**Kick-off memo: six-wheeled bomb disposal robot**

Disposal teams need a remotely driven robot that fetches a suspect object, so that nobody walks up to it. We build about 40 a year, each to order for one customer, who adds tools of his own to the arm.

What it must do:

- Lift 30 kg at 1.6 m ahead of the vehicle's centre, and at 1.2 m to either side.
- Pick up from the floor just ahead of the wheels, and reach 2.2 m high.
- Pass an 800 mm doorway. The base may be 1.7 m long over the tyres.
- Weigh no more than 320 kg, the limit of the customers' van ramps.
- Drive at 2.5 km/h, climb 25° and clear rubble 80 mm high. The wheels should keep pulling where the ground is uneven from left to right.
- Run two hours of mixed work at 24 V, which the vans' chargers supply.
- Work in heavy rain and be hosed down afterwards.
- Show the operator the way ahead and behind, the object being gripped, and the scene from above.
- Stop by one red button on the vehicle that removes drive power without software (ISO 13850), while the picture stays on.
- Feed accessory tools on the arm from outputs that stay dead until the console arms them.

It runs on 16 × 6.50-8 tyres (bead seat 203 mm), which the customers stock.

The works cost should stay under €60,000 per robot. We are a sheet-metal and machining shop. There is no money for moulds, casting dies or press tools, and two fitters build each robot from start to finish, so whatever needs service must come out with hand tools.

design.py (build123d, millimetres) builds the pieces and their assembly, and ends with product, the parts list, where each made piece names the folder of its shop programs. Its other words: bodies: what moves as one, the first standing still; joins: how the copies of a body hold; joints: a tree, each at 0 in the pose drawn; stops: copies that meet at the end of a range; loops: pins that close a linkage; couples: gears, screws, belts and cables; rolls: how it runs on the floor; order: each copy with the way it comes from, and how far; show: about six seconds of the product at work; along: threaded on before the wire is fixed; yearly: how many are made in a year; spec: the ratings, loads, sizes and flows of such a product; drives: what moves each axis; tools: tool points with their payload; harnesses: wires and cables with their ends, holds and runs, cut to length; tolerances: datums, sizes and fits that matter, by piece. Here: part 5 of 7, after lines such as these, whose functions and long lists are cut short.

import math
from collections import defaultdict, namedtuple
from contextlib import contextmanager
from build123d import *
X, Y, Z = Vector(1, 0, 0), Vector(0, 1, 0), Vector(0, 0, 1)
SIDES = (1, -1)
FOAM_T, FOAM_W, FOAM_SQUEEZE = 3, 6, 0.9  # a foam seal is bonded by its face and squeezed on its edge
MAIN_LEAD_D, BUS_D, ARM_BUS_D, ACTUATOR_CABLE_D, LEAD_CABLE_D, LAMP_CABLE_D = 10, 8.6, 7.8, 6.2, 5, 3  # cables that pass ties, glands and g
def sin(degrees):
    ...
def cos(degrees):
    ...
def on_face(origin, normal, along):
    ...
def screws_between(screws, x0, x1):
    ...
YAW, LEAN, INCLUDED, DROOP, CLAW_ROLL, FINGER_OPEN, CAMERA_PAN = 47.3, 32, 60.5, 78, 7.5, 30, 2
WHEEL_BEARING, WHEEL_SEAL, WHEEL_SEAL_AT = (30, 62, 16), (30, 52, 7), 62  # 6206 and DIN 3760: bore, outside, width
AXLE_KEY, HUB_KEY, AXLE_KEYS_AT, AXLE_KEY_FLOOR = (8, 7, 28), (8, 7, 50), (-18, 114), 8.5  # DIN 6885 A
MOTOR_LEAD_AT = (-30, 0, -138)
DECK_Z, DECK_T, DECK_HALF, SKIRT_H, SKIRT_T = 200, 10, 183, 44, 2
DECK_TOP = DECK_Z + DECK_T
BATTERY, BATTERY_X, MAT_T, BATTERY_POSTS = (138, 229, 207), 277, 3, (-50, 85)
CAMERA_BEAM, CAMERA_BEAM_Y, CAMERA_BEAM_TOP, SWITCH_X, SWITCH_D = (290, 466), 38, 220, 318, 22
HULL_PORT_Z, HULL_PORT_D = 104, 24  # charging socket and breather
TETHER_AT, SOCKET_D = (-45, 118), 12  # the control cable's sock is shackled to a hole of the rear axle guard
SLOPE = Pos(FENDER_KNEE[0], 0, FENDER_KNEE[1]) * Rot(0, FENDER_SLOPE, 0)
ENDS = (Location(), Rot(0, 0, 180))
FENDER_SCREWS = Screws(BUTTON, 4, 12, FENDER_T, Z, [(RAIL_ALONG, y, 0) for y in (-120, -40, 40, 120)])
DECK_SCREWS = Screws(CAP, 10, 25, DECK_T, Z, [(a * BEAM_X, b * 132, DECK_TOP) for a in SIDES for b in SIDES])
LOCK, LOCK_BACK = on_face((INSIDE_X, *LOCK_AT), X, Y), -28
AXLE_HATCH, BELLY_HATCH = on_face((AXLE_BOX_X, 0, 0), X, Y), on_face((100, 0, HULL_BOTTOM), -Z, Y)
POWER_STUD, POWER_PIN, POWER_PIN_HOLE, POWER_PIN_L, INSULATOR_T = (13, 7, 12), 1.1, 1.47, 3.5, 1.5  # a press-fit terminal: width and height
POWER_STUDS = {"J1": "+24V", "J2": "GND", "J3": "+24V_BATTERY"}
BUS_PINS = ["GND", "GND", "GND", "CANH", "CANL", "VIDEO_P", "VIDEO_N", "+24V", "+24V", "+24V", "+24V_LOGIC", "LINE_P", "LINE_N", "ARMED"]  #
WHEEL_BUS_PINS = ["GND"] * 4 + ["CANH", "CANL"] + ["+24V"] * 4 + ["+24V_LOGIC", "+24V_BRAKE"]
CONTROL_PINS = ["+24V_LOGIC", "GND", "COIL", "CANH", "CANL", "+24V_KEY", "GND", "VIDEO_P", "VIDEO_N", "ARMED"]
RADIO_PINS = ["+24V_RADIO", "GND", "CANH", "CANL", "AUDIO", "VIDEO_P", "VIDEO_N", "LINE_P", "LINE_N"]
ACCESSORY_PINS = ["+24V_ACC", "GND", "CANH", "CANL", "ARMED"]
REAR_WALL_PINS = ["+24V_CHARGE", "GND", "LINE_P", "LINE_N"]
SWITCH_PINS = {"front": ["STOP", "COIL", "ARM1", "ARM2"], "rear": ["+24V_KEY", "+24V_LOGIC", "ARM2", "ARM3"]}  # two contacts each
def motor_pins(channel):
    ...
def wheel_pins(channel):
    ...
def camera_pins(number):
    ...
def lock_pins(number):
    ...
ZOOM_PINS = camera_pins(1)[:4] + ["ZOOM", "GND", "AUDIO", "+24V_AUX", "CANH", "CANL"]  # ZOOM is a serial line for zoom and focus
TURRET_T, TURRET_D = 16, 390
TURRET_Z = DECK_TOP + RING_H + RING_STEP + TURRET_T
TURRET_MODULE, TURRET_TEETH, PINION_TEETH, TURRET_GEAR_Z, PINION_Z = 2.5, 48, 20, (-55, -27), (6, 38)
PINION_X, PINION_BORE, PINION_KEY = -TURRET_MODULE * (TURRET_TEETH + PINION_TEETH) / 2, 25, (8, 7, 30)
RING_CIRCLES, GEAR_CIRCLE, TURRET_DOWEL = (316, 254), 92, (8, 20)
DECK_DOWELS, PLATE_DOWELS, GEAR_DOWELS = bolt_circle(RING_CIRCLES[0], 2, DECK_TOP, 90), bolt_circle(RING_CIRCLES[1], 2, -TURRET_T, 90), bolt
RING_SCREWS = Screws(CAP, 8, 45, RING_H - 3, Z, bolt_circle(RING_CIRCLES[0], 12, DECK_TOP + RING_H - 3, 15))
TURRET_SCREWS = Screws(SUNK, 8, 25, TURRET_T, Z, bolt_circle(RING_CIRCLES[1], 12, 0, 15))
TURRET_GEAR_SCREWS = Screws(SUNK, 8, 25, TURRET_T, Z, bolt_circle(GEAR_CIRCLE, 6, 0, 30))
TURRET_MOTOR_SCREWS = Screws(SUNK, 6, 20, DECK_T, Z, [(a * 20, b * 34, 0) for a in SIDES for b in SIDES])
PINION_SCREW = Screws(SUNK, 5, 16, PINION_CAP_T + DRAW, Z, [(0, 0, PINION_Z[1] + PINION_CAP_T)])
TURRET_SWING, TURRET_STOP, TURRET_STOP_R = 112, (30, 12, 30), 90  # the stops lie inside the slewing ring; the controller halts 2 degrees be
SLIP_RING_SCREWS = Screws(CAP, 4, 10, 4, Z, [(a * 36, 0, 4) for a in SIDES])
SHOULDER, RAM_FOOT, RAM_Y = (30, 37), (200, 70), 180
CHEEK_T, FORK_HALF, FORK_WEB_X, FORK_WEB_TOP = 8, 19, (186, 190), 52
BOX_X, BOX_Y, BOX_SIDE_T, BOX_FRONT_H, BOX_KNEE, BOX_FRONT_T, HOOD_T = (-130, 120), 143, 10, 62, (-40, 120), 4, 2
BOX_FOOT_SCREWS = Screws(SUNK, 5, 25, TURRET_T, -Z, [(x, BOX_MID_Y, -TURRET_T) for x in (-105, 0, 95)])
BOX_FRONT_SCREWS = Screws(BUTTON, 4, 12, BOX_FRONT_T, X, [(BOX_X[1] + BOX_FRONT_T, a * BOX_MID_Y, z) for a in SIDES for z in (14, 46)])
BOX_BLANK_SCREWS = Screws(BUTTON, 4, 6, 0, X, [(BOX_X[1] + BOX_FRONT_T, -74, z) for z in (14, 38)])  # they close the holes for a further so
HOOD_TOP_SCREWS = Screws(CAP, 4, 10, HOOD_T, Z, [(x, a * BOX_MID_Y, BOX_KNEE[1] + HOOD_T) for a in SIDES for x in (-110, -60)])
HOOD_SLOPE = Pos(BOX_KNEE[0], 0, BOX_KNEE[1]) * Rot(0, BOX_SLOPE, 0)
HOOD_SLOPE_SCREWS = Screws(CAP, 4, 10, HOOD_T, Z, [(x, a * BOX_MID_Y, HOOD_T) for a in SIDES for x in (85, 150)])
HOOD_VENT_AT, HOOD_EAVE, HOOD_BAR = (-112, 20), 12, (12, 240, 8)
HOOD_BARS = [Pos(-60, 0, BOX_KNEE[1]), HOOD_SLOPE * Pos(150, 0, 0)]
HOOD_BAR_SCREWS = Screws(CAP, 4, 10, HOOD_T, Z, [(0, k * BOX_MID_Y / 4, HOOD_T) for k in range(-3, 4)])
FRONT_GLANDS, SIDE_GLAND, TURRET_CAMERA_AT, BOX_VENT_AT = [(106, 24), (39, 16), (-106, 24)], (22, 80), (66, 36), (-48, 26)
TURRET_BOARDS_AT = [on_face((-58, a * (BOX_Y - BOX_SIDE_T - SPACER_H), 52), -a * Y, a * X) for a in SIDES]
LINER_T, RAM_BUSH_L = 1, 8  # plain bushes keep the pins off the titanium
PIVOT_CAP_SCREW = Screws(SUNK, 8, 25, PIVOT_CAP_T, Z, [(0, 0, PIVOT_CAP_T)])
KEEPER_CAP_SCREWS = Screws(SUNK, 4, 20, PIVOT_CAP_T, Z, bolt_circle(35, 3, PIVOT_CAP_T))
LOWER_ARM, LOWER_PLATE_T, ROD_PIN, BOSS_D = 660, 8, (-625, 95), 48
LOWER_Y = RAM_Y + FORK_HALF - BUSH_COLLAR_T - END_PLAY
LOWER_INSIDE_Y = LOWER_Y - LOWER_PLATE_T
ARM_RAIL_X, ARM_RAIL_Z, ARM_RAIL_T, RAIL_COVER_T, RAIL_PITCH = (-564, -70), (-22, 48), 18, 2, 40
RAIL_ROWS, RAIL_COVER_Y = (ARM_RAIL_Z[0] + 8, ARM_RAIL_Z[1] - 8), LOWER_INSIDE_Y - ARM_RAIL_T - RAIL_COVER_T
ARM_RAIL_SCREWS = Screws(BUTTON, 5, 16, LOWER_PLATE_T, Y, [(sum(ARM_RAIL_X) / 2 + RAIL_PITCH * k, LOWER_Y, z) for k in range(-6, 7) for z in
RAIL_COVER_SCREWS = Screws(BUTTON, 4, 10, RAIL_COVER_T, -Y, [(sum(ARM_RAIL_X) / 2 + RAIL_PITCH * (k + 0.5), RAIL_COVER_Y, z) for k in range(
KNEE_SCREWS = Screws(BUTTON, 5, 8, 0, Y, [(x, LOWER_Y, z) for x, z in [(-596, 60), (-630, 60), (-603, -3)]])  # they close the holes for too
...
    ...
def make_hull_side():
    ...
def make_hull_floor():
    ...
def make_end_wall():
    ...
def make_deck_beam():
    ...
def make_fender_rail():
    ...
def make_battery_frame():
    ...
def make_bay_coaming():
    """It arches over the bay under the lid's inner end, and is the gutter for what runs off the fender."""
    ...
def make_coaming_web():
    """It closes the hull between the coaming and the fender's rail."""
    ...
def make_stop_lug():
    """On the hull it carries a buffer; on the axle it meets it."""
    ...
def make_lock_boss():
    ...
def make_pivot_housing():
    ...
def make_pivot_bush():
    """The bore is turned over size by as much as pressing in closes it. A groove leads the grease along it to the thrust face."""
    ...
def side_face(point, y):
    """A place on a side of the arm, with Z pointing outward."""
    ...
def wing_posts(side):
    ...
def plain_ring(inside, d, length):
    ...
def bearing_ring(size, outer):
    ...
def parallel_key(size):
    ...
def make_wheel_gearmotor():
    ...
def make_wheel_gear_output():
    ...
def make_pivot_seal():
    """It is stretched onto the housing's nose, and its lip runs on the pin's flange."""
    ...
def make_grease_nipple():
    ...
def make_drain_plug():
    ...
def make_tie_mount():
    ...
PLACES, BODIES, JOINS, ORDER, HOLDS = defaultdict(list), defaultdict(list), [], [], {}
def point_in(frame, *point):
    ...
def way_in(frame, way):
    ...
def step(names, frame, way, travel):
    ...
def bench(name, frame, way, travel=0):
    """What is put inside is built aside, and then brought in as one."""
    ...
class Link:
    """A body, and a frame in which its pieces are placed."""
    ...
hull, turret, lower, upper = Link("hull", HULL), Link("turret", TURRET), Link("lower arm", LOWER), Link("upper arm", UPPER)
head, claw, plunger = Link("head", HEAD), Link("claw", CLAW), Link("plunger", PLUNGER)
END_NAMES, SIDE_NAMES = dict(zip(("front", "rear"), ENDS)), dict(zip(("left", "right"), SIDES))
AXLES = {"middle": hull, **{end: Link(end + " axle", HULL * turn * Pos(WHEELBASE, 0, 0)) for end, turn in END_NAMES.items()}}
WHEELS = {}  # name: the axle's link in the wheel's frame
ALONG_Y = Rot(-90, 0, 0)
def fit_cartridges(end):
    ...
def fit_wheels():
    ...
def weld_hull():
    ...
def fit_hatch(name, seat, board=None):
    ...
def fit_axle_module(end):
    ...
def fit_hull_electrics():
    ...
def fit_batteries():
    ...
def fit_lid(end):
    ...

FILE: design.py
def fit_deck():
    # The seams round fenders and deck are closed with a bead of sealant, which is not drawn
    for turn in ENDS:
        (hull * turn).put("Fender", travel=160)
    for turn in ENDS:
        (hull * turn * SLOPE).fasten(FENDER_SCREWS)
    motor = hull * Pos(PINION_X, 0, DECK_TOP)
    pinion = Link("turret pinion", motor.frame * Rot(0, 0, (180 - YAW * TURRET_TEETH) / PINION_TEETH))
    with bench("deck", HULL, Z, 160):
        deck = hull.put("Deck")
        hull.put("Turret skirt", place=Pos(0, 0, DECK_TOP), weld=deck)
        for side in SIDES:
            hull.put("Turret stop", place=Rot(0, 0, side * TURRET_SWING) * Pos(TURRET_STOP_R, side * TURRET_STOP[1], DECK_TOP), weld=deck)
        motor.put("Turret gearmotor", -Z, together=[pinion.copy("Turret motor shaft")])
        motor.fasten(TURRET_MOTOR_SCREWS)
        pinion.put("Turret pinion")
        pinion.put("Pinion cap")
        pinion.fasten(PINION_SCREW)
        hull.put("Deck cushion", place=Pos(0, 0, DECK_Z + 2), glue=deck)
        hull.dowels("Turret dowel", TURRET_DOWEL, DECK_DOWELS, Z, deck)
        hull.put("Slewing outer ring", place=Pos(0, 0, DECK_TOP), together=[turret.copy("Slewing inner ring")])
        hull.fasten(RING_SCREWS)
    hull.fasten(DECK_SCREWS)


def fit_turret():
    with bench("turret", TURRET, Z, 100):
        plate, forks = turret.put("Turret plate"), {}
        for piece, middle in (("Turret lug", 0), ("Turret cheek", RAM_Y), ("Turret cheek", -RAM_Y)):
            for y in (middle + FORK_HALF, middle - FORK_HALF - CHEEK_T):
                forks[y] = turret.put(piece, travel=100, place=Pos(0, y, 0), weld=plate)
        for middle in (RAM_Y, -RAM_Y):
            turret.put("Fork web", X, place=Pos(0, middle, 0), weld=[forks[middle + FORK_HALF], forks[middle - FORK_HALF - CHEEK_T]])
        turret.put("Turret stop", -Z, place=Pos(TURRET_STOP_R, 0, -TURRET_T) * Rot(180, 0, 0), weld=plate)
        for y, fork in forks.items():
            turret.ram_bush(RAM_FOOT, y, 1, fork)
        turret.dowels("Turret dowel", TURRET_DOWEL, PLATE_DOWELS + GEAR_DOWELS, -Z, plate)
        turret.put("Turret gear", -Z)
        turret.fasten(TURRET_GEAR_SCREWS)
        turret.put("Box end seal", place=Pos(BOX_X[0], 0, 0), glue=plate)
        for name, side in SIDE_NAMES.items():
            wall = turret.put(name.capitalize() + " box side", travel=130)
            turret.put("Box side seal", -side * Y, 20, Pos(0, side * (BOX_Y - BOX_SIDE_T) - (side > 0) * FOAM_T, 0), glue=wall)
        (turret * on_face((SIDE_GLAND[0], BOX_SIDE_T - BOX_Y, SIDE_GLAND[1]), Y, X)).put("Loom grommet", travel=20, press=wall)
        turret.fasten_both_sides(BOX_FOOT_SCREWS)
    turret.fasten(TURRET_SCREWS)
    for place in TURRET_BOARDS_AT:
        (turret * place).board("Drive board", then=[Z * 30, Y * 140])
    turret.tie("lower 0", plate, (-44, -42, 0), Z, X)
    turret.put("Turret slip rotor", travel=230, together=[hull.copy("Turret slip ring", Pos(0, 0, TURRET_Z))])
    turret.fasten(SLIP_RING_SCREWS)
    with bench("box front", TURRET, [Z * 100]):
        front = turret.put("Box front")
        turret.put("Box end seal", -X, 20, on_face((BOX_X[1], 0, BOX_FRONT_H + 0.5), -X, -Z), glue=front)
        for name, point in zip(("left", "elbow", "right"), FRONT_GLANDS):
            turret.gland(name + " gland", (BOX_X[1] + BOX_FRONT_T, *point), X)
        turret.panel("Breather", on_face((BOX_X[1] + BOX_FRONT_T, *BOX_VENT_AT), X, Y), HULL_PORT_D, BOX_FRONT_T, 14)
        (turret * on_face((BOX_X[1] + BOX_FRONT_T, *TURRET_CAMERA_AT), X, Y)).put("Turret camera")
        turret.fasten(BOX_BLANK_SCREWS)
    turret.fasten(BOX_FRONT_SCREWS)
    with bench("box hood", TURRET, Z, 140):
        turret.put("Box hood")
        turret.panel("Hood vent", Pos(*HOOD_VENT_AT, BOX_KNEE[1] + HOOD_T), SOCKET_D, HOOD_T, 10)
        for place in HOOD_BARS:
            (turret * place).put("Hood bar", -Z, 20)
            (turret * place).fasten(HOOD_BAR_SCREWS)
    turret.fasten(HOOD_TOP_SCREWS)
    (turret * HOOD_SLOPE).fasten(HOOD_SLOPE_SCREWS)


def fit_pivot_cap(link, point, y):
    cap = link * side_face(point, y)
    cap.put("Pivot cap", travel=20)
    cap.fasten(PIVOT_CAP_SCREW, KEEPER_CAP_SCREWS)


def fit_actuator(name, piece, unit, way, travel, flipped=False):
    case, rod = Link(name + " case", unit.frame), Link(name + " rod", unit.frame * Pos(unit.span, 0, 0))
    return case.put(piece, way, travel, Rot(180 * flipped, 0, 0), [rod.copy(piece + " rod")])


def fit_main_actuator(name, piece, unit, y, way, travel, outlet):
    case = fit_actuator(name, piece, unit, way, travel, outlet < 0)
    for k, x in enumerate((108, 205), 1):
        Link(name + " case", unit.frame).tie(f"{name} {k}", case, (x, outlet * unit.width / 2, 0), outlet * Y, X, 6)
    (turret * (at(RAM_FOOT, y) * Rot(-90 if y > 0 else 90, 0, 0))).pin("Foot pin", FORK_HALF + CHEEK_T)


def fit_lower_arm():
    with bench("lower arm", TURRET, Z, 200):
        plates = []
        for name, side in SIDE_NAMES.items():
            with bench(name + " lower arm plate", LOWER, side * Y, 60):
                plates.append(lower.put("Lower arm plate", place=Pos(0, (side - 1) * (LOWER_Y + LOWER_INSIDE_Y) / 2, 0)))
                for piece, x in (("Shoulder boss", 0), ("Elbow boss", -LOWER_ARM)):
                    welded = (lower * on_face((x, side * LOWER_INSIDE_Y, 0), -side * Y, X)).put(piece, weld=plates[-1])
                lower.put("Rod lug", -side * Y, place=Pos(0, side * (2 * RAM_Y - LOWER_Y) + (side - 1) * LOWER_PLATE_T / 2, 0), weld=welded)
            if side > 0:
                cross = lower.put("Cross member", -Y, weld=plates[0])
        JOINS.append([plates[1], cross, "weld"])
        for k, side in enumerate(SIDES):
            for outward in SIDES:
                y = side * RAM_Y + outward * (LOWER_Y - RAM_Y)
                (lower * on_face((0, y, 0), outward * Y, X)).put("Arm bush", travel=30, press=[f"Shoulder boss-{k + 1}"] + [plates[k]] * (outward == side))
            for y, carrier in ((LOWER_INSIDE_Y, plates[k]), (2 * RAM_Y - LOWER_Y, f"Rod lug-{k + 1}")):
                lower.ram_bush(ROD_PIN, side * y, side, carrier)
            for piece in ("Arm rail", "Rail cover"):
                cover = lower.put(piece, -side * Y, place=Location() if side > 0 else Pos(0, 0, sum(ARM_RAIL_Z)) * Rot(180, 0, 0))
            stud = lower * side_face(STUD_AT, side * LOWER_Y)
            stud.put("Stud plate")
            stud.put("Reel stud", place=Pos(0, 0, STUD_PLATE_T))
        lower.fasten_both_sides(ARM_RAIL_SCREWS, RAIL_COVER_SCREWS, KNEE_SCREWS, STUD_SCREW)
        for k, x in enumerate((-240, -500)):
            lower.tie(f"lower {k + 1}", cover, (x, -RAIL_COVER_Y, 4), Y, X)
    for side in SIDES:
        turret.put("Shoulder pin", side * Y, 70, at(SHOULDER, side * RAM_Y) * ALONG_Y)
        fit_pivot_cap(turret, SHOULDER, side * (RAM_Y + FORK_HALF + CHEEK_T))
    for (name, side), unit in zip(SIDE_NAMES.items(), SHOULDER_RAMS):
        fit_main_actuator(name + " actuator", "Shoulder actuator", unit, side * RAM_Y, -Z, 120, -side)
        (lower * side_face(ROD_PIN, side * RAM_Y)).pin("Rod pin", LOWER_Y - RAM_Y)

def weld_upper_arm():
    roof = upper.put("Arm roof")
    ribs = [upper.put("Arm rib", -Z, 160, Pos(0, y, 0), weld=roof) for y in (0, -2 * RIB_Y - RIB_T)]
    sides = []
    for name, side in SIDE_NAMES.items():
        with bench(name + " arm side", UPPER, -Z, 180):
            sides.append(upper.put("Arm side", place=Pos(0, (side - 1) * (2 * ARM_Y - ARM_SIDE_T) / 2, 0)))
            for piece, (x, z) in (("Wrist boss", WRIST), ("Anchor boss", WRIST_RAM_FOOT)):
                (upper * on_face((x, side * (ARM_Y - ARM_SIDE_T), z), -side * Y, X)).put(piece, weld=sides[-1])
    wings = [upper.put(name.capitalize() + " wing", -Z, 160, weld=[roof, plate]) for name, plate in zip(SIDE_NAMES, sides)]
    upper.put("Wing doubler", -Z, 160, weld=[roof, wings[1]])
    tube = upper.put("Elbow tube", Y, 320, ALONG_Y, weld=ribs + sides + wings)
    upper.put("Arm tail", -X, weld=[roof, *wings])
    for k, side in enumerate(SIDES):
        wall = upper.put("Wing bulkhead", -Z, 160, Pos(0, (side - 1) * (ARM_Y + WING[2][1] - ARM_SHEET_T) / 2, 0), weld=[roof, sides[k], wings[k]])
        upper.put("Arm belly", -Z, place=Location() if side > 0 else Pos(0, 0, 2 * ARM_BELLY - ARM_SHEET_T) * Rot(180, 0, 0), weld=[sides[k], wings[k], ribs[k], wall])
    for end, x in zip(ARM_GLANDS, PANEL_BARS_X):
        wall = upper.put(end.capitalize() + " arm bulkhead", -Z, 180, Pos(x, 0, 0), weld=[roof, *sides])
        upper.put("Panel bar", -Z, 80, Pos(x, 0, PANEL_Z), weld=[wall, *sides])
    for glands, x, out in zip(ARM_GLANDS.values(), PANEL_BARS_X, (-1, 1)):
        for key, point in glands.items():
            upper.gland(key, (x + out * ARM_BULKHEAD_T / 2, *point), out * X, [-Z * 200, Y * 400])
    for k, side in enumerate(SIDES):
        (upper * side_face((0, 0), side * ELBOW_TUBE_Y)).put("Arm bush", travel=30, press=tube)
        (upper * side_face(WRIST, side * ARM_Y)).put("Arm bush", travel=30, press=[sides[k], f"Wrist boss-{k + 1}"])
        for colour, place in zip(("Red", "Black"), wing_posts(side)):
            (upper * place).put(colour + " post", travel=12)
        upper.ram_bush(ELBOW_ROD_PIN, side * RIB_Y, side, ribs[k])
    upper.put("Aerial", place=Pos(*AERIAL_AT, ARM_ROOF))
    upper.put("Mast socket", place=Pos(*MAST_SOCKET_AT, ARM_ROOF))
    inside = ARM_SIDE_T - ARM_Y
    upper.tie("upper 1", sides[1], (42, inside, 0), Y, Vector(0.3, 0, 1), then=[-Z * 120])
    upper.tie("upper 2", sides[1], (180, inside, 85), Y, X, then=[-Z * 180])
    upper.tie("upper 3", sides[1], (930, inside, 66), Y, X, then=[-Z * 180])
    upper.tie("upper 4", sides[1], (990, inside, 47), Y, Vector(cos(35), 0, -sin(35)), then=[-Z * 180])  # it leads the wrist's slack down between the sides
    upper.tie("wrist actuator", sides[0], (930, -inside, 66), -Y, X, 6, then=[-Z * 180])


def fit_upper_arm():
    with bench("upper arm", TURRET, Vector(-0.6, 0, 0.8), 400):
        weld_upper_arm()
        (upper * ARM_BOARD_AT).board("Drive board")
        for piece, place in (("Radio", RADIO_AT), ("Accessory module", ARM_MODULE_AT)):
            (upper * place).put(piece, travel=180)
            (upper * place).fasten(MODULE_SCREWS)
        upper.fasten_both_sides(*WING_SCREWS)
        upper.put("Side bracket", -Y)
        upper.fasten(BRACKET_SCREWS)
        fit_actuator("wrist actuator", "Wrist actuator", WRIST_RAM, -Z, 160)
        (upper * (at(WRIST_RAM_FOOT) * ALONG_Y)).pin("Anchor pin", ARM_Y)
    lower.put("Elbow shaft", Y, 420, Pos(-LOWER_ARM, 0, 0) * ALONG_Y)
    for side in SIDES:
        fit_pivot_cap(lower, (-LOWER_ARM, 0), side * LOWER_Y)
    fit_main_actuator("elbow actuator", "Elbow actuator", ELBOW_RAM, 0, [-Z * 56, -X * 226], 0, 1)
    (upper * (at(ELBOW_ROD_PIN) * ALONG_Y)).pin("Elbow rod pin", RIB_Y + RIB_T)
    for name, side in SIDE_NAMES.items():
        (upper * side_face(ELBOW_ROD_PIN, side * WING[0][1])).put("Wing plug", travel=8, press=name.capitalize() + " wing-1")


def fit_mast():
    mast, pan, tilt = Link("upper arm", MAST), Link("camera fork", PAN), Link("mast camera", TILT)
    with bench("mast", MAST, -Y, 60):
        tube = mast.put("Mast tube")
        for turn in ENDS:
            (mast * turn).put("Mast plate", Y, weld=tube)
        (mast * on_face((0, MAST_HALF, MAST_GROMMET_Z), Y, X)).put("Lead grommet", travel=20, press=tube)
        mast.put("Pan drive", travel=80, together=[pan.copy("Pan flange")])
        mast.fasten_both_sides(MAST_HEAD_SCREWS)
        pan.put("Tilt fork")
        pan.fasten(PAN_SCREWS)
        with bench("mast camera", TILT, Y, 80):
            tilt.put("Tilt drive", together=[pan.copy("Tilt shaft")])
            base = tilt * POD_BASE_AT
            base.put("Pod base")
            tilt.fasten(POD_BASE_SCREWS)
            base.put("Zoom camera")
            base.fasten(ZOOM_SCREWS._replace(points=ZOOM_SCREWS.points[:1]))
            base.put("Thumb screw", -Z, 20, seats(ZOOM_SCREWS)[1].location)
            with bench("camera pod", PAN, Z, 80):
                pod = base.put("Camera pod")
                base.put("Pod window", X, 20, on_face((POD[1] + 5, 0, POD_LENS_Z), X, Y), glue=pod)
                for x, y, _ in POD_SCREWS.points:
                    base.put("Insert", -Z, 20, Pos(x, y, POD_SCREWS.grip) * Rot(180, 0, 0), press=pod)  # knurled, and melted in
            base.fasten(POD_SCREWS)
        pan.fasten(TILT_SHAFT_SCREWS)
    mast.fasten(MAST_ROOT_SCREWS)


FINGER_SIDES = dict(zip(("upper", "lower"), ENDS))
grip_screw = Link("grip screw", CLAW)


def fit_roll_drive():
    roll, pinion = Link("head", NOSE), Link("roll pinion", NOSE * Pos(0, ROLL_PINION_Y, 0))
    block = head.put("Nose block")
    head.dowels("Dowel", DOWEL, WEB_DOWELS, -X, block)
    with bench("roll spindle", NOSE, Z, 70):  # the outer rings slide into the block, where the front plate holds them
        spindle = claw.put("Roll spindle")
        claw.put("Dowel", place=Pos(*BARREL_DOWEL, SPINDLE_FLANGE[0]), press=spindle)
        claw.dowels("Dowel", DOWEL, [ROLL_GEAR_DOWEL], -Z, spindle)
        with bench("front plate", NOSE, -Z, 70):
            front = head.put("Front plate")
            roll.put("Roll seal", place=Pos(0, 0, -ROLL_SEAL[2]), press=front)
        for z in reversed(ROLL_BEARINGS_AT):  # the spindle stands on its flange, and a sleeve presses each bearing on by its inner ring
            claw.put("Roll bearing inner ring", -Z, 60, Pos(0, 0, z), [roll.copy("Roll bearing outer ring", Pos(0, 0, z))], press=spindle)
            if z == ROLL_BEARINGS_AT[1]:
                roll.put("Bearing spacer", -Z)
    head.fasten(FRONT_PLATE_SCREWS)
    claw.put("Grip gearmotor", -Z, 80, Pos(0, 0, GRIP_MOTOR_FACE), [grip_screw.copy("Grip motor shaft", Pos(0, 0, GRIP_MOTOR_FACE))])
    claw.fasten(GRIP_MOTOR_SCREWS)
    claw.put("Roll gear", -Z, 100)
    claw.put("Slip ring cup", -Z, 100)
    claw.fasten(ROLL_GEAR_SCREWS)
    claw.put("Claw slip rotor", -Z, 30, Pos(0, 0, CUP_END), [roll.copy("Claw slip ring", Pos(0, 0, CUP_END) * Rot(0, 0, -90))])
    claw.fasten(CLAW_ROTOR_SCREWS)
    with bench("roll motor", CLAW, -Z, 160):
        head.put("Head web")
        motor = roll * ROLL_MOTOR_AT
        motor.put("Roll gearmotor", -Z, together=[pinion.copy("Roll motor shaft")])
        motor.fasten(ROLL_MOTOR_SCREWS)
        pinion.put("Roll pinion", travel=30)
        pinion.put("Roll pinion cap", travel=20)
        pinion.fasten(ROLL_PINION_SCREW)
    head.fasten(WEB_SCREWS)


def fit_claw():
    seat = Pos(0, 0, GRIP_BEARING_AT)
    with bench("claw barrel", CLAW, Z, 40):
        claw.put("Claw barrel")
        with bench("grip screw", CLAW, -Z, 120):
            screw = grip_screw.put("Grip screw")
            grip_screw.put("Grip bearing inner ring", Z, 110, seat, [claw.copy("Grip bearing outer ring", seat)], press=screw)
            grip_screw.put("Circlip", Z, 100, seat * Pos(0, 0, 11), snap=screw)
    claw.put("Claw flange", travel=120)
    claw.fasten(CLAW_FLANGE_SCREWS)
    grip_screw.put("Set screw", X, 70, on_face((8.5, 0, SET_SCREW_Z), X, Y))
    claw.put("Spindle plug", X, 20, on_face((CLAW_FLANGE_D / 2 + 3, 0, SET_SCREW_Z), X, Y), press="Roll spindle-1")
    for name, turn in FINGER_SIDES.items():
        lug = claw * turn
        with bench(name + " link lug", lug.frame, X, 60):
            lug.claw_bushes(LINK_ROOT, FINGER_Y, lug.put("Link lug"))
        lug.fasten(LUG_SCREWS)
    with bench("plunger", CLAW, Z, 60):
        crosshead = plunger.put("Crosshead")
        for side in SIDES:
            plunger.claw_bushes((side * FINGER_ROOT_X, 0), FINGER_GAP / 2 - SIDE_PLAY, crosshead)
        plunger.put("Plunger", -Z)
        plunger.put("Grip nut", -Z)
        plunger.fasten(CROSSHEAD_SCREWS)
    grip_screw.put("Stop screw", travel=120, place=Pos(0, 0, LEAD_TO))
    plunger.put("Crosshead plug", travel=20, place=Pos(0, 0, CROSSHEAD_R), press="Crosshead-1")
    out, along, _ = knuckle(FINGER_OPEN)
    for name, turn in FINGER_SIDES.items():
        finger = Link(name + " finger", PLUNGER * turn * on_face((FINGER_ROOT_X, 0, 0), Y, Vector(sin(FINGER_OPEN), 0, cos(FINGER_OPEN))))
        flip = -1 if name == "lower" else 1
        with bench(name + " finger", finger.frame, X, 60):
            plates = {-FINGER_Y: finger.put("Tapped finger plate", place=Pos(0, 0, -FINGER_Y))}
            step([finger.copy("Finger spacer", Pos(*point, -FINGER_GAP / 2)) for point in FINGER_SPACERS], finger.frame, Z, 30)
            plates[FINGER_GAP / 2] = (finger * Pos(0, 0, FINGER_GAP / 2)).put("Finger plate")
            (finger * Pos(0, 0, FINGER_GAP / 2)).fasten(FINGER_SCREWS)
            for z, plate in plates.items():
                for point in ((0, 0), FINGER_KNUCKLE):
                    finger.put("Finger bush", Z * z, 12, Pos(*point, z), press=plate)
        finger.pin("Finger pin", FINGER_Y)
        link = Link(name + " link", CLAW * turn * on_face((LINK_ROOT[0], 0, LINK_ROOT[1]), flip * Y, Vector(out - LINK_ROOT[0], 0, along - LINK_ROOT[1])))
        for side, z in zip(SIDE_NAMES, (FINGER_Y + SIDE_PLAY, -FINGER_Y - SIDE_PLAY - LINK_T)):
            with bench(f"{name} {side} link", link.frame, Z * z, 30):
                bar = link.put("Finger link", place=Pos(0, 0, z))
                for x in (0, LINK_L):
                    link.put("Link bush", travel=12, place=Pos(x, 0, z), press=bar)
        for x in (0, LINK_L):
            (link * Pos(x, 0, 0)).pin("Link pin", FINGER_Y + SIDE_PLAY + LINK_T)


def fit_head():
    with bench("head", UPPER, X, 300):
        fit_roll_drive()
        with bench("head back", HEAD, -X, 60):
            head.put("Head back")
            head.gland("head bus gland", (HEAD_BACK[0], *HEAD_GLAND), -X)
            for y in (0, -2 * CRANK_Y - CRANK_T):
                crank = head.put("Wrist crank", -X, 150, Pos(0, y, 0))
                head.ram_bush(CRANK, y + CRANK_Y + (CRANK_T - RAM_BUSH_L) / 2, 1, crank)
            head.fasten(CRANK_SCREWS)
            for name, side in SIDE_NAMES.items():
                with bench(name + " head cheek", HEAD, side * Y, 80):
                    cheek = head.put(name.capitalize() + " head cheek")
                    (head * side_face(POD_CABLE_HOLE, side * HEAD_OUT_Y)).put("Cheek grommet", travel=20, press=cheek)
                    if side > 0:
                        (head * side_face(LOOP_AT, HEAD_OUT_Y)).put("Guard loop", place=Rot(0, 0, -LOOP_ANGLE), weld=cheek)
                        (head * HEAD_MODULE_AT).put("Accessory module")
                        (head * HEAD_MODULE_AT).fasten(MODULE_SCREWS)
                    else:
                        (head * HEAD_BOARD_AT).board("Drive board")
            head.put("Head bridge")
            head.fasten_both_sides(screws_between(CHEEK_SCREWS, 0, HEAD_BACK[1]))
        head.fasten_both_sides(screws_between(CHEEK_SCREWS, HEAD_BACK[1], HEAD_L))
        with bench("head floor", HEAD, -Z, 60):
            floor = head.put("Head floor")
            head.put("Head gasket", place=Pos(0, 0, -HEAD_Z), glue=floor)
            (head * on_face((HEAD_DRAIN_X, 0, -HEAD_OUT_Z), -Z, X)).put("Drain plug", travel=20)
        head.fasten(HEAD_FLOOR_SCREWS)
        with bench("slip ring stay", HEAD, [-X * 24, Z * 130]):
            stay = head.put("Slip ring stay")
            head.put("Stay cushion", X, 20, on_face((STAY_X, 0, 0), X, Y), glue=stay)
        head.fasten(STAY_SCREWS)
        for name, side in SIDE_NAMES.items():
            pod = head * side_face((SIDE_POD_X, 0), side * HEAD_OUT_Y)
            pod.put("Pod gasket", travel=20, glue=name.capitalize() + " head cheek-1")
            with bench(name + " side pod", pod.frame, Z, 30):
                pod.put("Side pod")
                for colour, place in zip(("Black", "Red")[::side], SIDE_POSTS):
                    pod.panel(colour + " post", place, POST_D, POD_WALL, 9, [-Z * 40], 70)
            pod.fasten(SIDE_POD_SCREWS)
        fit_claw()
    head.put("Wrist shaft", Y, 200, ALONG_Y)
    (head * (at(CRANK) * ALONG_Y)).pin("Crank pin", CRANK_Y + CRANK_T)
    for side in SIDES:
        spigot = head * side_face((0, 0), side * HEAD_OUT_Y)
        spigot.put("Tool spigot")
        spigot.fasten(SPIGOT_SCREW)
    with bench("head lid", HEAD, Z, 100):
        lid = head.put("Head lid")
        head.put("Head gasket", -Z, place=Pos(0, 0, HEAD_Z - FOAM_T), glue=lid)
        head.fasten(LID_EDGE_SCREWS)
        for point in POST_GROMMETS:
            head.put("Post grommet", travel=20, place=Pos(*point, HEAD_OUT_Z), press=lid)
        head.put("Post gasket", place=Pos(0, 0, HEAD_OUT_Z), glue=lid)
        with bench("post housing", HEAD, Z, 40):
            head.put("Post housing")
            for colour, place in zip(("Red", "Black") * 2, TOP_POSTS):
                head.panel(colour + " post", place, POST_D, POD_WALL, 9, [-Z * 50], 90)
        head.fasten(POST_HOUSING_SCREWS)
        for piece, point in zip(("Lead grommet", "Lamp grommet", "Lamp grommet"), (LID_GLAND, *LID_GROMMETS)):
            head.put(piece, travel=20, place=Pos(*point, HEAD_OUT_Z), press=lid)
        head.put("Camera plinth")
        head.fasten(PLINTH_SCREWS)
    head.fasten(HEAD_LID_SCREWS)
    head.put("Line guide", place=Pos(GUIDE_X, 0, HEAD_OUT_Z))
    head.fasten(GUIDE_SCREW)
    with bench("claw camera", HEAD, Z, 60):
        head.put("Claw camera")
        for side in SIDES:
            head.put("Camera cheek", side * Y, place=Pos(0, (side - 1) * (2 * CAMERA_Y + CAMERA_CHEEK_T) / 2, 0))
        head.fasten_both_sides(CAMERA_SIDE_SCREWS)
        head.put("Camera block", Y)
        head.put("Block plate", Y)
        head.fasten(CAMERA_BLOCK_SCREW, CAMERA_RIGHT_SCREW)
        for piece, place, screws in (("Camera visor", CAMERA_NOSE, VISOR_SCREWS), ("Camera shade", CAMERA_ROOF, SHADE_SCREWS)):
            (head * place).put(piece)
            (head * place).fasten(screws)
    head.fasten_both_sides(CAMERA_FOOT_SCREWS)
    with bench("head hood", HEAD, Z, 100):
        head.put("Head hood")
        for side in SIDES:
            lamp = head * (HEAD_HOOD_FACE * Pos(side * LAMP_Y, 0, 0))
            lamp.put("Head lamp", together=[lamp.copy("Lamp lens", Pos(0, LAMP_LENS_UP, LAMP_T))])
        (head * HEAD_HOOD_FACE).fasten(LAMP_SCREWS)
    head.fasten(HEAD_HOOD_SCREWS)


def close_arm():
    with bench("arm panel", UPPER, -Z, 125):
        panel = upper.put("Arm panel")
        upper.put("Panel gasket", place=Pos(0, 0, PANEL_Z), glue=panel)
        upper.put("Camera plate", glue=panel)
        upper.put("Arm camera", -Z)
        upper.fasten(ARM_CAMERA_SCREWS)
        upper.panel("Vent plug", on_face((PANEL_VENT_X, 0, PANEL_Z - PANEL_T), -Z, X), SOCKET_D, PANEL_T, 8)
        upper.put("Rest pad", -Z)
        upper.fasten(REST_PAD_SCREWS)
        step([upper.copy("Nut M4", Pos(x, y, PANEL_Z)) for x, y, _ in REST_PAD_SCREWS.points], UPPER, Z, 20)
    upper.fasten(PANEL_SCREWS, then=[-Z * 150, Y * 400])
    upper.fasten_both_sides(ARM_SIDE_SCREWS)


def close_belly():
    for end, turn in END_NAMES.items():
        fit_hatch(end + " belly cover", hull * (turn * BELLY_HATCH))


weld_hull()  # all titanium seams are TIG welded under argon
fit_cartridges("middle")
fit_axle_module("front")
fit_axle_module("rear")
fit_hull_electrics()
fit_batteries()
fit_deck()
fit_lid("front")
fit_lid("rear")
fit_wheels()
fit_turret()
fit_lower_arm()
fit_upper_arm()
fit_head()
fit_mast()
close_arm()
close_belly()


# ======== Wiring. The actuator cables and the loops of arm camera and claw camera lie outside
# Rails: +24V, 120 A with every drive at its rating: two 12 V batteries in series, slow main fuse 150 A, contactor, power board. From there self-resetting
#        breakers feed three wheel branches (40 A), the arm (20 A) and the turret (10 A), so that an overload opens no hatch. A drive board fuses each motor at 10 A.
#        +24V_LOGIC, 2.6 A: taken before the contactor, through a 5 A breaker and the key switch; it feeds the boards.
#        +24V_RADIO, 0.3 A, +24V_ACC (accessory module), 0.3 A, +24V_CAM1 and +24V_CAM2 (a camera, 0.2 A, or both lamps, 0.5 A): from +24V_LOGIC, each through
#        a resetting fuse of its own, of twice its load or more, so that no camera, lamp or module can take the radio with it.
#        +24V_BRAKE, 1.8 A: from +24V through a resetting fuse of 3 A and the brake relay on the power board; it alone feeds the six wheel brakes.
#        +24V_AUX, through a resetting fuse of 1.1 A: on a wheel board from +24V_BRAKE; on a drive board from +24V, for the roll brake, pan and tilt.
#        +5V, 1 A, and +3V3: made on each board, for its logic and its position sensors.
# The stop button's first contact breaks COIL, which stays inside the hull: contactor and brake relay drop, the motors lose the battery and the spring brakes close.
# What the motors generate until they stand goes back to the battery through two diodes.
# ARMED comes from a relay on the control board. Its coil is fed on the console's arming command (ARM1), through the stop button's second contact (ARM2) and the key's
# third position (ARM3). At rest it grounds ARMED, and the accessory modules' outputs are dead and shorted: the robot drives out and back safe, and is armed from afar.
# CAN (125 kbit/s), balanced video and the control cable's line are twisted pairs, and screened along the arm, with the screen on GND. CAN is ended with 120 ohm on the
# control board and, by its switch, on the head's board. A relay puts one camera at a time on the video pair, which the radio ends.
# Each motor's lead carries its sensors too, and its brake where it has one:
#   Wheel board-1, -2, -3: the front, rear and middle wheels; 292 W at the wheel draw 16 A from the bus      Drive board-1: turret, 7 A
#   Drive board-2: left shoulder actuator, 6 A, elbow actuator, 8 A, turret camera      Drive board-3: right shoulder actuator, 6 A
#   Drive board-4: wrist actuator, 4 A, camera pan and tilt, mast and arm cameras, radio, accessory posts
#   Drive board-5: claw roll, 3 A, grip, 4 A through the claw's slip ring, claw camera, lamps, accessory posts
#   Control board-1: stop button, key switch, contactor coil, arming relay, the switches of both axle locks, tilt sensor, both driving cameras
# Rubber boots cover the studs of batteries, fuse, contactor and power board, and are not drawn

HARNESSES = []
FREE_LENGTHS = {  # from each end or hold to the next
    "Battery link": [165, 145, 165], "Battery minus": [150, 112], "Battery plus": [215, 103], "Fuse link": [84], "Logic feed": [280, 260], "Drive feed": [195, 215],
    "Front axle bus": [190, 155, 540, 150], "Rear axle bus": [150, 255, 155, 540, 150], "Middle bus": [200, 175], "Turret drive bus": [200, 160], "Slip ring feed": [195],
    "Middle left wheel lead": [180], "Middle right wheel lead": [195], "Front left wheel lead": [145], "Front right wheel lead": [145], "Rear right wheel lead": [145],
    "Rear left wheel lead": [145], "Turret motor lead": [155], "Control link": [90], "Contactor coil": [300], "Front lid loom": [135, 240, 100, 90, 150, 230],
    "Rear lid loom": [135, 240, 100, 90, 150, 190, 265, 165, 185, 260], "Turret bus": [215], "Turret cross bus": [215], "Turret camera lead": [125],
    "Left actuator cable": [220, 200, 100, 102], "Right actuator cable": [240, 200, 100, 102], "Elbow actuator cable": [275, 205, 100, 117],
    "Arm bus": [140, 430, 270, 225, 185, 245, 370], "Wrist actuator cable": [225, 145, 170], "Radio lead": [160], "Arm module lead": [150], "Aerial lead": [180],
    "Left arm posts": [115, 39, 39], "Right arm posts": [85, 39, 39], "Arm camera lead": [205, 380], "Mast loom": [385], "Mast cable": [790], "Tilt lead": [145],
    "Mast camera lead": [75], "Head bus": [220, 140, 64, 400, 186], "Grip motor lead": [31], "Claw slip ring lead": [100], "Roll motor lead": [130],
    "Head module lead": [130], "Left side posts": [125, 31, 31], "Left top posts": [75, 22, 22], "Right side posts": [245, 31, 31], "Right top posts": [150, 22, 22],
    "Claw camera cable": [315], "Lamp loom": [50, 170, 185],
}
COLOURS = {"GND": "black", "+24V": "red", "LOGIC": "orange", "+5V": "pink", "CANH": "yellow", "CANL": "green", "FWD": "brown", "REV": "blue", "BRAKE": "violet", "SENSE": "grey",
           "ACC": "orange", "CAM1": "orange", "CAM2": "orange", "RADIO": "orange", "KEY": "red", "CHARGE": "red", "COIL": "brown", "AUX": "red", "ARMED": "violet", "N": "blue", "U": "brown", "V": "blue", "W": "yellow"}


def colour(net):
    return COLOURS.get(net.split(">")[-1].split("_")[-1], "white")


def plug(board, ref, threaded_first=False):
    """A plug on a board; a number names a drive board. Where the wires pass a gland first, the housing goes on afterwards."""
    return {"board": f"Drive board-{board}" if isinstance(board, int) else board if "-" in board else board + " board-1", "ref": ref, "keyed": "label", **({"fitted_in_place": True} if threaded_first else {})}


def end_on(copy, by, point, out, frame=None, **ways):
    """A wire end on a bought part, in that part's own frame unless another is given."""
    piece, number = copy.rsplit("-", 1)
    frame = frame or PLACES[piece][int(number) - 1]
    return {"on": copy, "by": by, "at": point_in(frame, *point), "out": way_in(frame, out), **{key: way_in(frame, way) for key, way in ways.items()}}


def led(frame, *stations):
    """Ends and holds by name, and between them the points where the fitter leads the loom."""
    return [station if isinstance(station, str) else point_in(frame, *station) for station in stations]


def harness(name, after, ends, runs, wires=(), cables=(), cover=None, later=()):
    """Later lists the holds that are closed only when their piece has come."""
    lengths, laid = iter(FREE_LENGTHS.get(name, ())), []
    for run in runs:
        via = [item for station in run[:-1] for item in ([station, next(lengths, 0)] if isinstance(station, str) else [station])] + run[-1:]
        laid.append({"via": via, "cover": cover} if cover else via)
    holds = {key: dict(HOLDS[key]) for run in runs for key in run if isinstance(key, str) and key not in ends}
    for key, step_name in dict(later).items():
        (holds | ends)[key]["after"] = step_name
    HARNESSES.append({"name": name, "after": after, "ends": ends, "holds": holds, "runs": laid, "wires": list(wires), "cables": list(cables)})


def breakout(key, frame, point, along):
    HOLDS[key] = {"at": point_in(frame, *point), "along": way_in(frame, along)}


def signal_wires(nets, a="a", b="b", first=1, skip=(), amps=0.3):
    pins = [(pin, net) for pin, net in enumerate(nets, first) if pin not in skip]
    return [[net, f"{a}.{pin}", f"{b}.{k}", "AWG24 PTFE " + colour(net), amps] for k, (pin, net) in enumerate(pins, 1)]


def bus_wires(amps, branch=None, gauge=16, pins=BUS_PINS):
    sizes = {"+24V_LOGIC": (20, 2), **{net: (gauge, amps / pins.count(net)) for net in ("GND", "+24V")}}
    return [[f"+24V_{branch}>+24V" if branch and net == "+24V" else net, f"a.{pin}", f"b.{pin}", f"AWG{sizes.get(net, (24,))[0]} PTFE {colour(net)}", sizes.get(net, (24, 0.05))[1]]
            for pin, net in enumerate(pins, 1)]


def wheel_bus(branch):
    return [jacketed(bus_wires(2 * WHEEL_AMPS, branch, pins=WHEEL_BUS_PINS), "twisted-pair hybrid robot cable", BUS_D)]


def arm_bus(amps, branch=None):
    gauge, d = (16, BUS_D) if amps > 10 else (18, ARM_BUS_D)
    return [jacketed(bus_wires(amps, branch, gauge), "screened twisted-pair hybrid robot cable", d)]


def wheel_wires(channel):
    return [[net, f"a.{pin}", f"b.{pin}", *(("AWG16 PTFE " + colour(net), WHEEL_AMPS / 2) if net[1:] in ("_U", "_V", "_W") else ("AWG24 PTFE " + colour(net), 0.3))] for pin, net in enumerate(wheel_pins(channel), 1)]


def motor_wires(channel, amps, skip=()):
    pins = [(pin, net) for pin, net in enumerate(motor_pins(channel), 1) if pin not in skip]
    share = amps if 5 in skip else amps / 2
    return [[net, f"a.{pin}", f"b.{k}", *(("AWG18 PTFE " + colour(net), share) if net[-3:] in ("FWD", "REV") else ("AWG24 PTFE " + colour(net), 0.3))] for k, (pin, net) in enumerate(pins, 1)]


def jacketed(wires, kind, d):
    """The same wires as the thin-walled cores of one cable."""
    cores = [[net, a.split(".")[1], b.split(".")[1], f"{size.split()[-1]} {CORE_MM2[size.split()[0]]} mm2", amps] for net, a, b, size, amps in wires]
    return {"kind": f"{len(cores)}x{min(CORE_MM2[wire[3].split()[0]] for wire in wires)} {kind}", "d": d, "from": wires[0][1].split(".")[0], "to": wires[0][2].split(".")[0], "cores": cores}


def camera_cable(nets):
    return jacketed(signal_wires(nets), "twisted-pair camera cable", 3.6)


CORE_MM2 = {"AWG16": 1.3, "AWG18": 0.75, "AWG20": 0.5, "AWG24": 0.2}
MOTOR_SOCKET, NO_BRAKE, WHEEL_AMPS, MAIN_AMPS = {"A": "J3", "B": "J4"}, (2, 5, 8), 16, 120

def wire_supply():
    def post(number, side):
        return end_on(f"Battery-{number}", "ring M6", (BATTERY_POSTS[0], side * BATTERY_POSTS[1], BATTERY[2] + 3), -X, row=Z)

    def stud(copy, y, z, out):
        return end_on(copy, "ring M6", (0, y, z), out, row=Z)

    def terminal(ref, out):
        return stud(f"Power stud-{list(POWER_STUDS).index(ref) + 1}", 0, POWER_STUD[1], out)

    for name, net, amps, a, b, way in (
            ("Battery link", "+12V", MAIN_AMPS, post(1, 1), post(2, -1), [(185, 88, 166), "link 1", "link 2", (-185, 88, 166)]),
            ("Battery minus", "GND", MAIN_AMPS, post(1, -1), terminal("J2", X), [(185, -87, 166), (145, -100, 164), "battery minus"]),
            ("Battery plus", "+24V_CELLS", MAIN_AMPS, post(2, 1), stud("Main fuse-1", -25, 23, -Y), [(-185, -88, 166), (-145, -122, 150), (-118, -138, 95), "battery plus", (-122, -139, 2), (-148, -130, -16)]),
            ("Fuse link", "+24V_BATTERY", MAIN_AMPS, stud("Main fuse-1", 25, 23, Y), stud("Contactor-1", -14, 61, -Y), []),
            ("Logic feed", "+24V_BATTERY", 8, stud("Contactor-1", -14, 64, -X), terminal("J3", -Y), [(-105, 35, 22), (-66, -5, 28), (-62, -90, 50), "logic feed", (100, -90, 50), (135, -30, 20)]),
            ("Drive feed", "+24V", MAIN_AMPS, stud("Contactor-1", 14, 61, Y), terminal("J1", -X), [(-110, 118, -6), (-80, 134, 45), "drive feed", (130, 125, 76)])):
        harness(name, "Battery strap-2", {"a": a, "b": b}, [led(HULL, "a", *way, "b")], [[net, "a.1", "b.1", f"AWG{2 if amps == MAIN_AMPS else 4} silicone " + ("black" if net == "GND" else "red"), amps]])


def wire_chassis():
    boards_in = "@rear bulkhead"
    for board, (end, turn) in enumerate(END_NAMES.items(), 1):
        start = led(HULL, "a", (108, -94, 134), (150, -138, 128)) if end == "front" else led(HULL, "a", (108, 94, 134), "rear axle 0")
        harness(end.capitalize() + " axle bus", f"Locknut-{board}", {"a": plug("Power", f"J{3 + board}"), "b": plug(f"Wheel board-{board}", "J1")},
                [start + led(HULL * turn, end + " axle 1", end + " axle 2", (362, -100, 12), (360, -30, 0), (390, 0, 0), (470, 0, 0))
                 + led(AXLES[end].frame, (-54, 5, 35), (-56, 70, 64), (-22, 130, 68), end + " axle 3", (-5, 25, 62), "b")], cables=wheel_bus(end.upper()))
    harness("Middle bus", boards_in, {"a": plug("Power", "J6"), "b": plug("Wheel board-3", "J1")}, [led(HULL, "a", (95, -70, 115), "middle bus", (-85, -100, 92), "b")], cables=wheel_bus("MIDDLE"))
    harness("Turret drive bus", boards_in, {"a": plug("Power", "J10"), "b": plug(1, "J2")}, [led(HULL, "a", (92, 70, 112), "turret drive bus", "b")],
            cables=[jacketed(bus_wires(8, "TURRET", 18), "twisted-pair hybrid robot cable", ARM_BUS_D)])
    harness("Slip ring feed", "Turret slip rotor-1", {"a": plug("Power", "J7"), "b": end_on("Turret slip ring-1", "lead", (0, 0, -96), -Z)}, [led(HULL, "a", (55, 0, 112), "b")], cables=arm_bus(18, "ARM"))
    for k, (name, axle) in enumerate(WHEELS.items()):
        side = SIDES[k % 2]
        if k < 2:
            board, channel, way = 3, "BA"[k], led(HULL, (-50, (-5, -50)[k], 72))
        else:
            board, channel, way = k // 2, "AB"[k % 2], led(AXLES[name.split()[0]].frame, (-32, side * 26, 52), (-10, side * 40, 64), (22, side * 34, 46))
        harness(name.capitalize() + " lead", boards_in if k < 2 else f"Locknut-{board}", {"a": plug(f"Wheel board-{board}", MOTOR_SOCKET[channel]), "b": end_on(f"Wheel gearmotor-{k + 1}", "lead", MOTOR_LEAD_AT, -X)},
                [["b", *way, "a"]], wheel_wires(channel), cover="braid")
    harness("Turret motor lead", "@deck", {"a": plug(1, "J3"), "b": end_on("Turret gearmotor-1", "lead", (0, 46, -60), Y)}, [led(HULL, "b", (-80, 85, 130), (-100, 62, 95), "a")],
            cables=[jacketed(motor_wires("A", 7, NO_BRAKE), "motor cable", 4.8)])
    harness("Control link", boards_in, {"a": plug("Power", "J8"), "b": plug("Control", "J1")}, [led(HULL, "a", (118, 8, 52), "b")],
            [[net, f"a.{pin}", f"b.{pin}", "AWG20 PTFE " + colour(net), 3 if net[0] in "+G" else 0.05] for pin, net in enumerate(CONTROL_PINS, 1)], cover="twisted")
    harness("Contactor coil", boards_in, {"a": plug("Control", "J4"), "b": end_on("Contactor-1", "lead", (20, 0, 58), Z)}, [led(HULL, "a", (100, 58, -40), (0, 60, -50), "b")], signal_wires(["COIL", "GND"]), cover="twisted")
    for number, (end, turn) in enumerate(END_NAMES.items(), 1):
        frame = HULL * turn
        breakout(end + " lid", frame, (390, 0, 160), Z)
        ends = {"a": plug("Control", f"J{1 + number}"), "b": end_on(f"Drive camera-{number}", "JST PH 5", (0, 0, -2), -Z, row=X),
                "switch": end_on(("Stop button-1", "Key switch-1")[number - 1], "screw", (SWITCH_X + SWITCH_D / 2, 0, 200), X, frame, row=Y),
                "lock": end_on(f"Axle lock-{number}", "lead", (0, 11, LOCK_BACK + 8), Y)}
        cores = [[net, f"a.{7 + k}", f"switch.{k}", "AWG20 PTFE " + colour(net), 3 if net[0] == "+" else 0.2] for k, net in enumerate(SWITCH_PINS[end], 1)]
        cables = [camera_cable(camera_pins(number)), jacketed(signal_wires(lock_pins(number), b="lock", first=6, amps=0.05), "cable", 2.8), jacketed(cores, "cable", 4.4)]
        runs = [led(frame, end + " lid 1", end + " lid 2", (385, 100, 70), (375, 30, 90), end + " lid", (412, 0, 198), "b"), led(frame, end + " lid", (370, 0, 197), "switch"),
                led(frame, end + " lid 2", (395, 132, 75), "lock")]
        if end == "front":
            runs.append(led(HULL, "a", (120, 75, 45), (135, 128, 105), "front lid 1"))
        else:
            ends.update(wall=plug("Power", "J9"), socket=end_on("Charging socket-1", "solder", (0, 0, -22), -Z, row=X), line=end_on("Tether socket-1", "solder", (0, 0, -10), -Z, row=X))
            cables += [jacketed([[net, f"wall.{k}", f"socket.{k}", "AWG18 PTFE " + colour(net), 6] for k, net in enumerate(REAR_WALL_PINS[:2], 1)], "cable", 4.2),
                       jacketed(signal_wires(REAR_WALL_PINS[2:], "wall", "line", 3), "twisted-pair cable", 2.8)]
            runs += [led(HULL, "a", (110, -70, 70), "rear lid 0", (-90, -142, 118), "rear lid 1"), led(HULL, "wall", (110, -80, 95), "rear lid 0"), led(frame, "rear lid 2", (375, 90, 110), (380, 20, 110), "socket"),
                     led(frame, "rear lid 2", (365, 90, 125), (365, -20, 125), "line")]
        harness(end.capitalize() + " lid loom", "Battery strap-2", ends, runs, cables=cables)


def actuator_cable(name, after, board, channel, copy, unit, way, amps, later=()):
    cores = [[net, a[2:], b[2:], colour(net), current] for net, a, b, _, current in motor_wires(channel, amps, NO_BRAKE)]
    harness(name, after, {"a": plug(board, MOTOR_SOCKET[channel], True), "b": end_on(copy, "M12 power 5", (unit.body - RAM_SOCKET[0], unit.width / 2 + RAM_SOCKET[1], 0), -X)}, [["a", *way, "b"]],
            cables=[{"kind": "5x0.75 robot cable", "d": ACTUATOR_CABLE_D, "from": "a", "to": "b", "cores": cores}], later=later)


def wire_turret():
    box_open = "@box front"
    harness("Turret bus", box_open, {"a": end_on("Turret slip rotor-1", "lead", (0, 0, 8), Z), "b": plug(2, "J1")}, [led(TURRET, "a", (-30, 0, 62), (-92, 42, 78), "b")], cables=arm_bus(18))
    harness("Turret cross bus", box_open, {"a": plug(2, "J2"), "b": plug(3, "J1")}, [led(TURRET, "a", (5, 0, 86), "b")], cables=arm_bus(12))
    harness("Turret camera lead", box_open, {"a": plug(2, "J7"), "b": end_on("Turret camera-1", "lead", (0, 0, -34), -Z)}, [led(TURRET, "a", (10, 75, 36), "b")], cables=[camera_cable(camera_pins(2)[:4])])
    for name, board, channel, copy, unit, inside, y in (("left", 2, "B", "Shoulder actuator-1", SHOULDER_RAMS[0], [(-22, 66, 62), (30, 84, 50)], 122),
                                                        ("right", 3, "A", "Shoulder actuator-2", SHOULDER_RAMS[1], [(-22, -55, 62), (45, -70, 30)], -122),
                                                        ("elbow", 2, "A", "Elbow actuator-1", ELBOW_RAM, [(-66, 58, 58), (10, 39, 20)], 50)):
        ties = [f"{name} actuator {k}" for k in (1, 2)]
        actuator_cable(name.capitalize() + " actuator cable", box_open, board, channel, copy, unit, led(TURRET, *inside, name + " gland", (190, y, 62), *ties), 8 if name == "elbow" else 6,
                       {key: HOLDS[key]["tie"] for key in ties})
    harness("Arm bus", box_open, {"a": plug(3, "J2"), "b": plug(4, "J2", True)},
            [led(TURRET, "a", (-98, -50, 52), "lower 0", (15, -60, 52), (SIDE_GLAND[0], -120, SIDE_GLAND[1]), (SIDE_GLAND[0], -148, SIDE_GLAND[1]), (-10, -161, 82), (-60, -158, 88), "lower 1", "lower 2")
             + led(UPPER, (42, -100, -65), "upper 1", (100, -58, 70), "upper 2", "arm bus gland", (540, -62, 60), (630, -58, 22), (690, -36, 14), "b")],
            cables=arm_bus(9), later={key: "Elbow shaft-1" for key in ("lower 1", "lower 2", "upper 1", "upper 2", "arm bus gland", "b")})


def post_pair(name, after, source, number, frame, way, fork, along):
    """From an accessory module to a red and a black post."""
    breakout(name, frame, fork, along)
    ends = {"a": source, **{tint: end_on(f"{tint.capitalize()} post-{number}", "lead", (0, 0, -9), -Z) for tint in ("red", "black")}}
    harness(name, after, ends, [led(frame, "a", *way, name, "red"), [name, "black"]],
            [[f"OUT{number}{sign}", f"a.{k}", tint + ".1", "AWG24 PTFE " + tint, 2] for k, sign, tint in ((1, "+", "red"), (2, "-", "black"))])


def wire_upper_arm():
    built = "Anchor pin-1"
    actuator_cable("Wrist actuator cable", built, 4, "A", "Wrist actuator-1", WRIST_RAM, led(UPPER, (665, -5, 24), (735, 48, 60), "wrist gland", "wrist actuator"), 4)
    harness("Radio lead", built, {"a": plug(4, "J6"), "b": end_on("Radio-1", "JST PH 9", (18, 0, 16), Z, row=Y)}, [led(UPPER, "a", (585, 16, 48), (520, 25, 52), "b")],
            cables=[jacketed(signal_wires(RADIO_PINS), "twisted-pair cable", 4.8)])
    harness("Arm module lead", built, {"a": plug(4, "J8"), "b": end_on("Accessory module-1", "JST PH 5", (10, 0, 16), Z, row=Y)}, [led(UPPER, "a", (650, -6, 58), (580, -20, 58), "b")],
            cables=[jacketed(signal_wires(ACCESSORY_PINS), "twisted-pair cable", 3.6)])
    harness("Aerial lead", built, {"a": end_on("Radio-1", "SMA", (-16, 0, 16), Z), "b": end_on("Aerial-1", "lead", (0, 0, -10), -Z)},
            [led(UPPER, "a", (468, 48, 36), (470, 76, 36), (440, 100, 42), "b")], cables=[{"kind": "coax", "d": 2.5, "from": "a", "to": "b", "amps": 0.1}])
    for number, (name, side) in enumerate(SIDE_NAMES.items(), 1):
        post_pair(name.capitalize() + " arm posts", built, end_on("Accessory module-1", "spring", (-20, -8 * side, 16), Z, row=Y), number, UPPER, [(500, side * 14 - 14, 45)], (488, side * 56, 39), Y)
    harness("Arm camera lead", built, {"a": plug(4, "J7", True), "b": end_on("Arm camera-1", "M8 5", (ARM_CAMERA_X - 36.5, 19.5, PANEL_Z - 26), (Y - X).normalized())},
            [led(UPPER, "b", (425, 54, -22), (378, 50, 2), "camera gland", (550, 42, 20), (640, 52, 12), (715, 30, 25), "a")],  # it passes beside the folded elbow actuator
            cables=[jacketed(signal_wires(camera_pins(2)), "twisted-pair camera cable", LEAD_CABLE_D)], cover="white sleeve")
    mast_cable = [jacketed(signal_wires(ZOOM_PINS, amps=0.4), "twisted-pair cable", LEAD_CABLE_D)]
    harness("Mast loom", built, {"a": plug(4, "J5"), "b": end_on("Mast socket-1", "lead", (0, 0, -10), -Z)},
            [led(UPPER, "b", (420, -98, 50), (452, -98, 24), (484, -78, 20), (515, -42, 16), (590, -8, 24), (655, -18, 34), "a")], cables=mast_cable)
    harness("Mast cable", "@mast", {"a": {**end_on("Mast socket-1", "M12 12", (0, 0, 12), Z), "fitted_in_place": True}, "b": end_on("Pan drive-1", "lead", (0, 0, MAST_H - PAN_H), -Z)},
            [led(MAST, "b", (0, 0, 750), (0, 0, 600), (0, 0, 400), (0, -7, MAST_GROMMET_Z + 30), (0, MAST_HALF - 1, MAST_GROMMET_Z), (0, 45, MAST_GROMMET_Z - 15), "a")], cables=mast_cable)
    harness("Tilt lead", "@mast camera", {"a": end_on("Pan flange-1", "lead", (-21, 0, -5), -X), "b": end_on("Tilt shaft-1", "lead", (0, TILT_FACE, TILT_Z), -Y)},
            [led(PAN, "a", (-48, -25, 2), (-25, -55, 26), "b")], cables=mast_cable)
    harness("Mast camera lead", "Zoom camera-1", {"a": end_on("Tilt drive-1", "lead", (*TILT_LEAD, TILT_DROP), Z), "b": end_on("Zoom camera-1", "JST PH 7", (56, 0, 26), -X, row=Y)},
            [led(TILT * POD_BASE_AT, "a", (12, -3, 24), "b")], signal_wires(ZOOM_PINS[:7]), cover="twisted")
    harness("Head bus", "Crank pin-1", {"a": plug(4, "J1"), "b": plug(5, "J1", True)},
            [led(UPPER, "a", (665, -48, 26), (725, -58, 56), "wrist bus gland", "upper 3", "upper 4", (1090, -52, -2), (1190, -46, 10), (1288, -44, 44), "head bus gland") + led(HEAD, (112, -34, 36), (150, 0, 44), (192, 2, 34), "b")], cables=arm_bus(6))


def wire_head():
    built = "@slip ring stay"
    harness("Grip motor lead", "Claw slip rotor-1", {"a": end_on("Claw slip rotor-1", "lead", (0, 0, 8), Z), "b": end_on("Grip gearmotor-1", "solder", (0, 0, -104), -Z, row=Y)}, [["a", "b"]],
            [[net, "a" + b[1:], b, *rest] for net, _, b, *rest in motor_wires("B", 4, NO_BRAKE)])
    harness("Claw slip ring lead", built, {"a": plug(5, "J4"), "b": end_on("Claw slip ring-1", "lead", (0, 0, -36), -Z)}, [led(HEAD, "b", (102, 0, 6), (112, -8, 26), "a")], motor_wires("B", 4, NO_BRAKE))
    harness("Roll motor lead", built, {"a": plug(5, "J3"), "b": end_on("Roll gearmotor-1", "lead", (19, 0, -100), X)}, [led(HEAD, "b", (140, 36, 38), (174, -5, 30), "a")],
            cables=[jacketed(motor_wires("A", 3, (5, 8)), "motor cable", 4.6)])
    harness("Head module lead", built, {"a": plug(5, "J8"), "b": end_on("Accessory module-2", "JST PH 5", (10, 0, 16), Z, row=X)}, [led(HEAD, "a", (158, -38, 12), (162, -8, 30), (162, 32, 32), "b")],
            cables=[jacketed(signal_wires(ACCESSORY_PINS), "twisted-pair cable", 3.6)])
    for k, (name, side) in enumerate(SIDE_NAMES.items()):
        post_pair(name.capitalize() + " side posts", f"@{name} side pod", end_on("Accessory module-2", "spring", (28, 4 * side + 8, 9), X, row=Z), 3 + k, HEAD,
                  [(222, 30, 44), (224, -40, 44)] * (side < 0) + [(POD_CABLE_HOLE[0], side * 74, POD_CABLE_HOLE[1]), (POD_CABLE_HOLE[0] - 2, side * 90, POD_CABLE_HOLE[1]), (202, side * 96, 16)], (210, side * 96, 0), X)
        post_pair(name.capitalize() + " top posts", "Crank pin-1", end_on("Accessory module-2", "spring", (28, 4 * side - 8, 9), X, row=Z), 5 + k, HEAD, [(200, 50, 44), (212, side * 38, 44), (*POST_GROMMETS[k], 53)], (*POST_GROMMETS[k], 62), Z)
    back = Vector(-cos(35), 0, sin(35))
    harness("Claw camera cable", "Crank pin-1", {"a": plug(5, "J5", True), "b": end_on("Claw camera-1", "M8 6", (139, -20, 166), back)},
            [led(HEAD, "b", (92, -6, 196), (82, 22, 172), (100, 24, 110), (*LID_GLAND, 56), (122, 10, 32), (152, -20, 26), "a")],
            cables=[{"kind": "6x0.25 twisted-pair camera cable", "d": LEAD_CABLE_D, "from": "a", "to": "b", "cores": [[net, str(k), str(k), colour(net), 0.2] for k, net in enumerate(ZOOM_PINS[:6], 1)]}])
    breakout("lamps", HEAD, (92, -8, -16), Y)
    harness("Lamp loom", "Crank pin-1", {"a": plug(5, "J7", True), **{name: end_on(f"Head lamp-{k + 1}", "JST PH 3", (-10 * side, LAMP_UP[0], 18), -Y, row=X) for k, (name, side) in enumerate(SIDE_NAMES.items())}},
            [led(HEAD, "a", "lamps", (96, 45, 10), (*LID_GROMMETS[0], 56), "left"), led(HEAD, "lamps", (88, 10, 15), (92, -35, 42), (*LID_GROMMETS[1], 56), "right")],
            cables=[jacketed(signal_wires(camera_pins(2), b=name, skip=[3, 4]), "cable", LAMP_CABLE_D) for name in SIDE_NAMES])


wire_supply()
wire_chassis()
wire_turret()
wire_upper_arm()
wire_head()


def copies(name, piece):
    return [place * piece for place in PLACES[name]]


if __name__ == "__main__":
    assembly = Compound(children=[
        *copies("Hull floor", make_hull_floor()),  # Hull floor
        *copies("Battery frame", make_battery_frame()),  # Battery frame
        *copies("Hull side", make_hull_side()),  # Hull side
        *copies("End wall", make_end_wall()),  # End wall
        *copies("Lock boss", make_lock_boss()),  # Lock boss
        *copies("Stop lug", make_stop_lug()),  # Stop lug
        *copies("Deck beam", make_deck_beam()),  # Deck beam
        *copies("Fender rail", make_fender_rail()),  # Fender rail
        *copies("Coaming web", make_coaming_web()),  # Coaming web
        *copies("Bay coaming", make_bay_coaming()),  # Bay coaming
        *copies("Drain plug", make_drain_plug()),  # Drain plug
        *copies("Tie mount", make_tie_mount()),  # Tie mount
        *copies("Bearing carrier", make_bearing_carrier()),  # Bearing carrier
        *copies("Stub axle", make_stub_axle()),  # Stub axle
        *copies("Wheel bearing outer ring", bearing_ring(WHEEL_BEARING, True)),  # Wheel bearing outer ring
        *copies("Wheel bearing inner ring", bearing_ring(WHEEL_BEARING, False)),  # Wheel bearing inner ring
        *copies("Bearing sleeve", make_bearing_sleeve()),  # Bearing sleeve
        *copies("Axle key", parallel_key(AXLE_KEY)),  # Axle key
        *copies("Wheel seal", plain_ring(*WHEEL_SEAL)),  # Wheel seal
        *copies("Wheel gear output", make_wheel_gear_output()),  # Wheel gear output
        *copies("Wheel gearmotor", make_wheel_gearmotor()),  # Wheel gearmotor
        *copies("Pivot housing", make_pivot_housing()),  # Pivot housing
        *copies("Pivot bush", make_pivot_bush()),  # Pivot bush
        *copies("Pivot seal", make_pivot_seal()),  # Pivot seal
        *copies("Grease nipple", make_grease_nipple()),  # Grease nipple
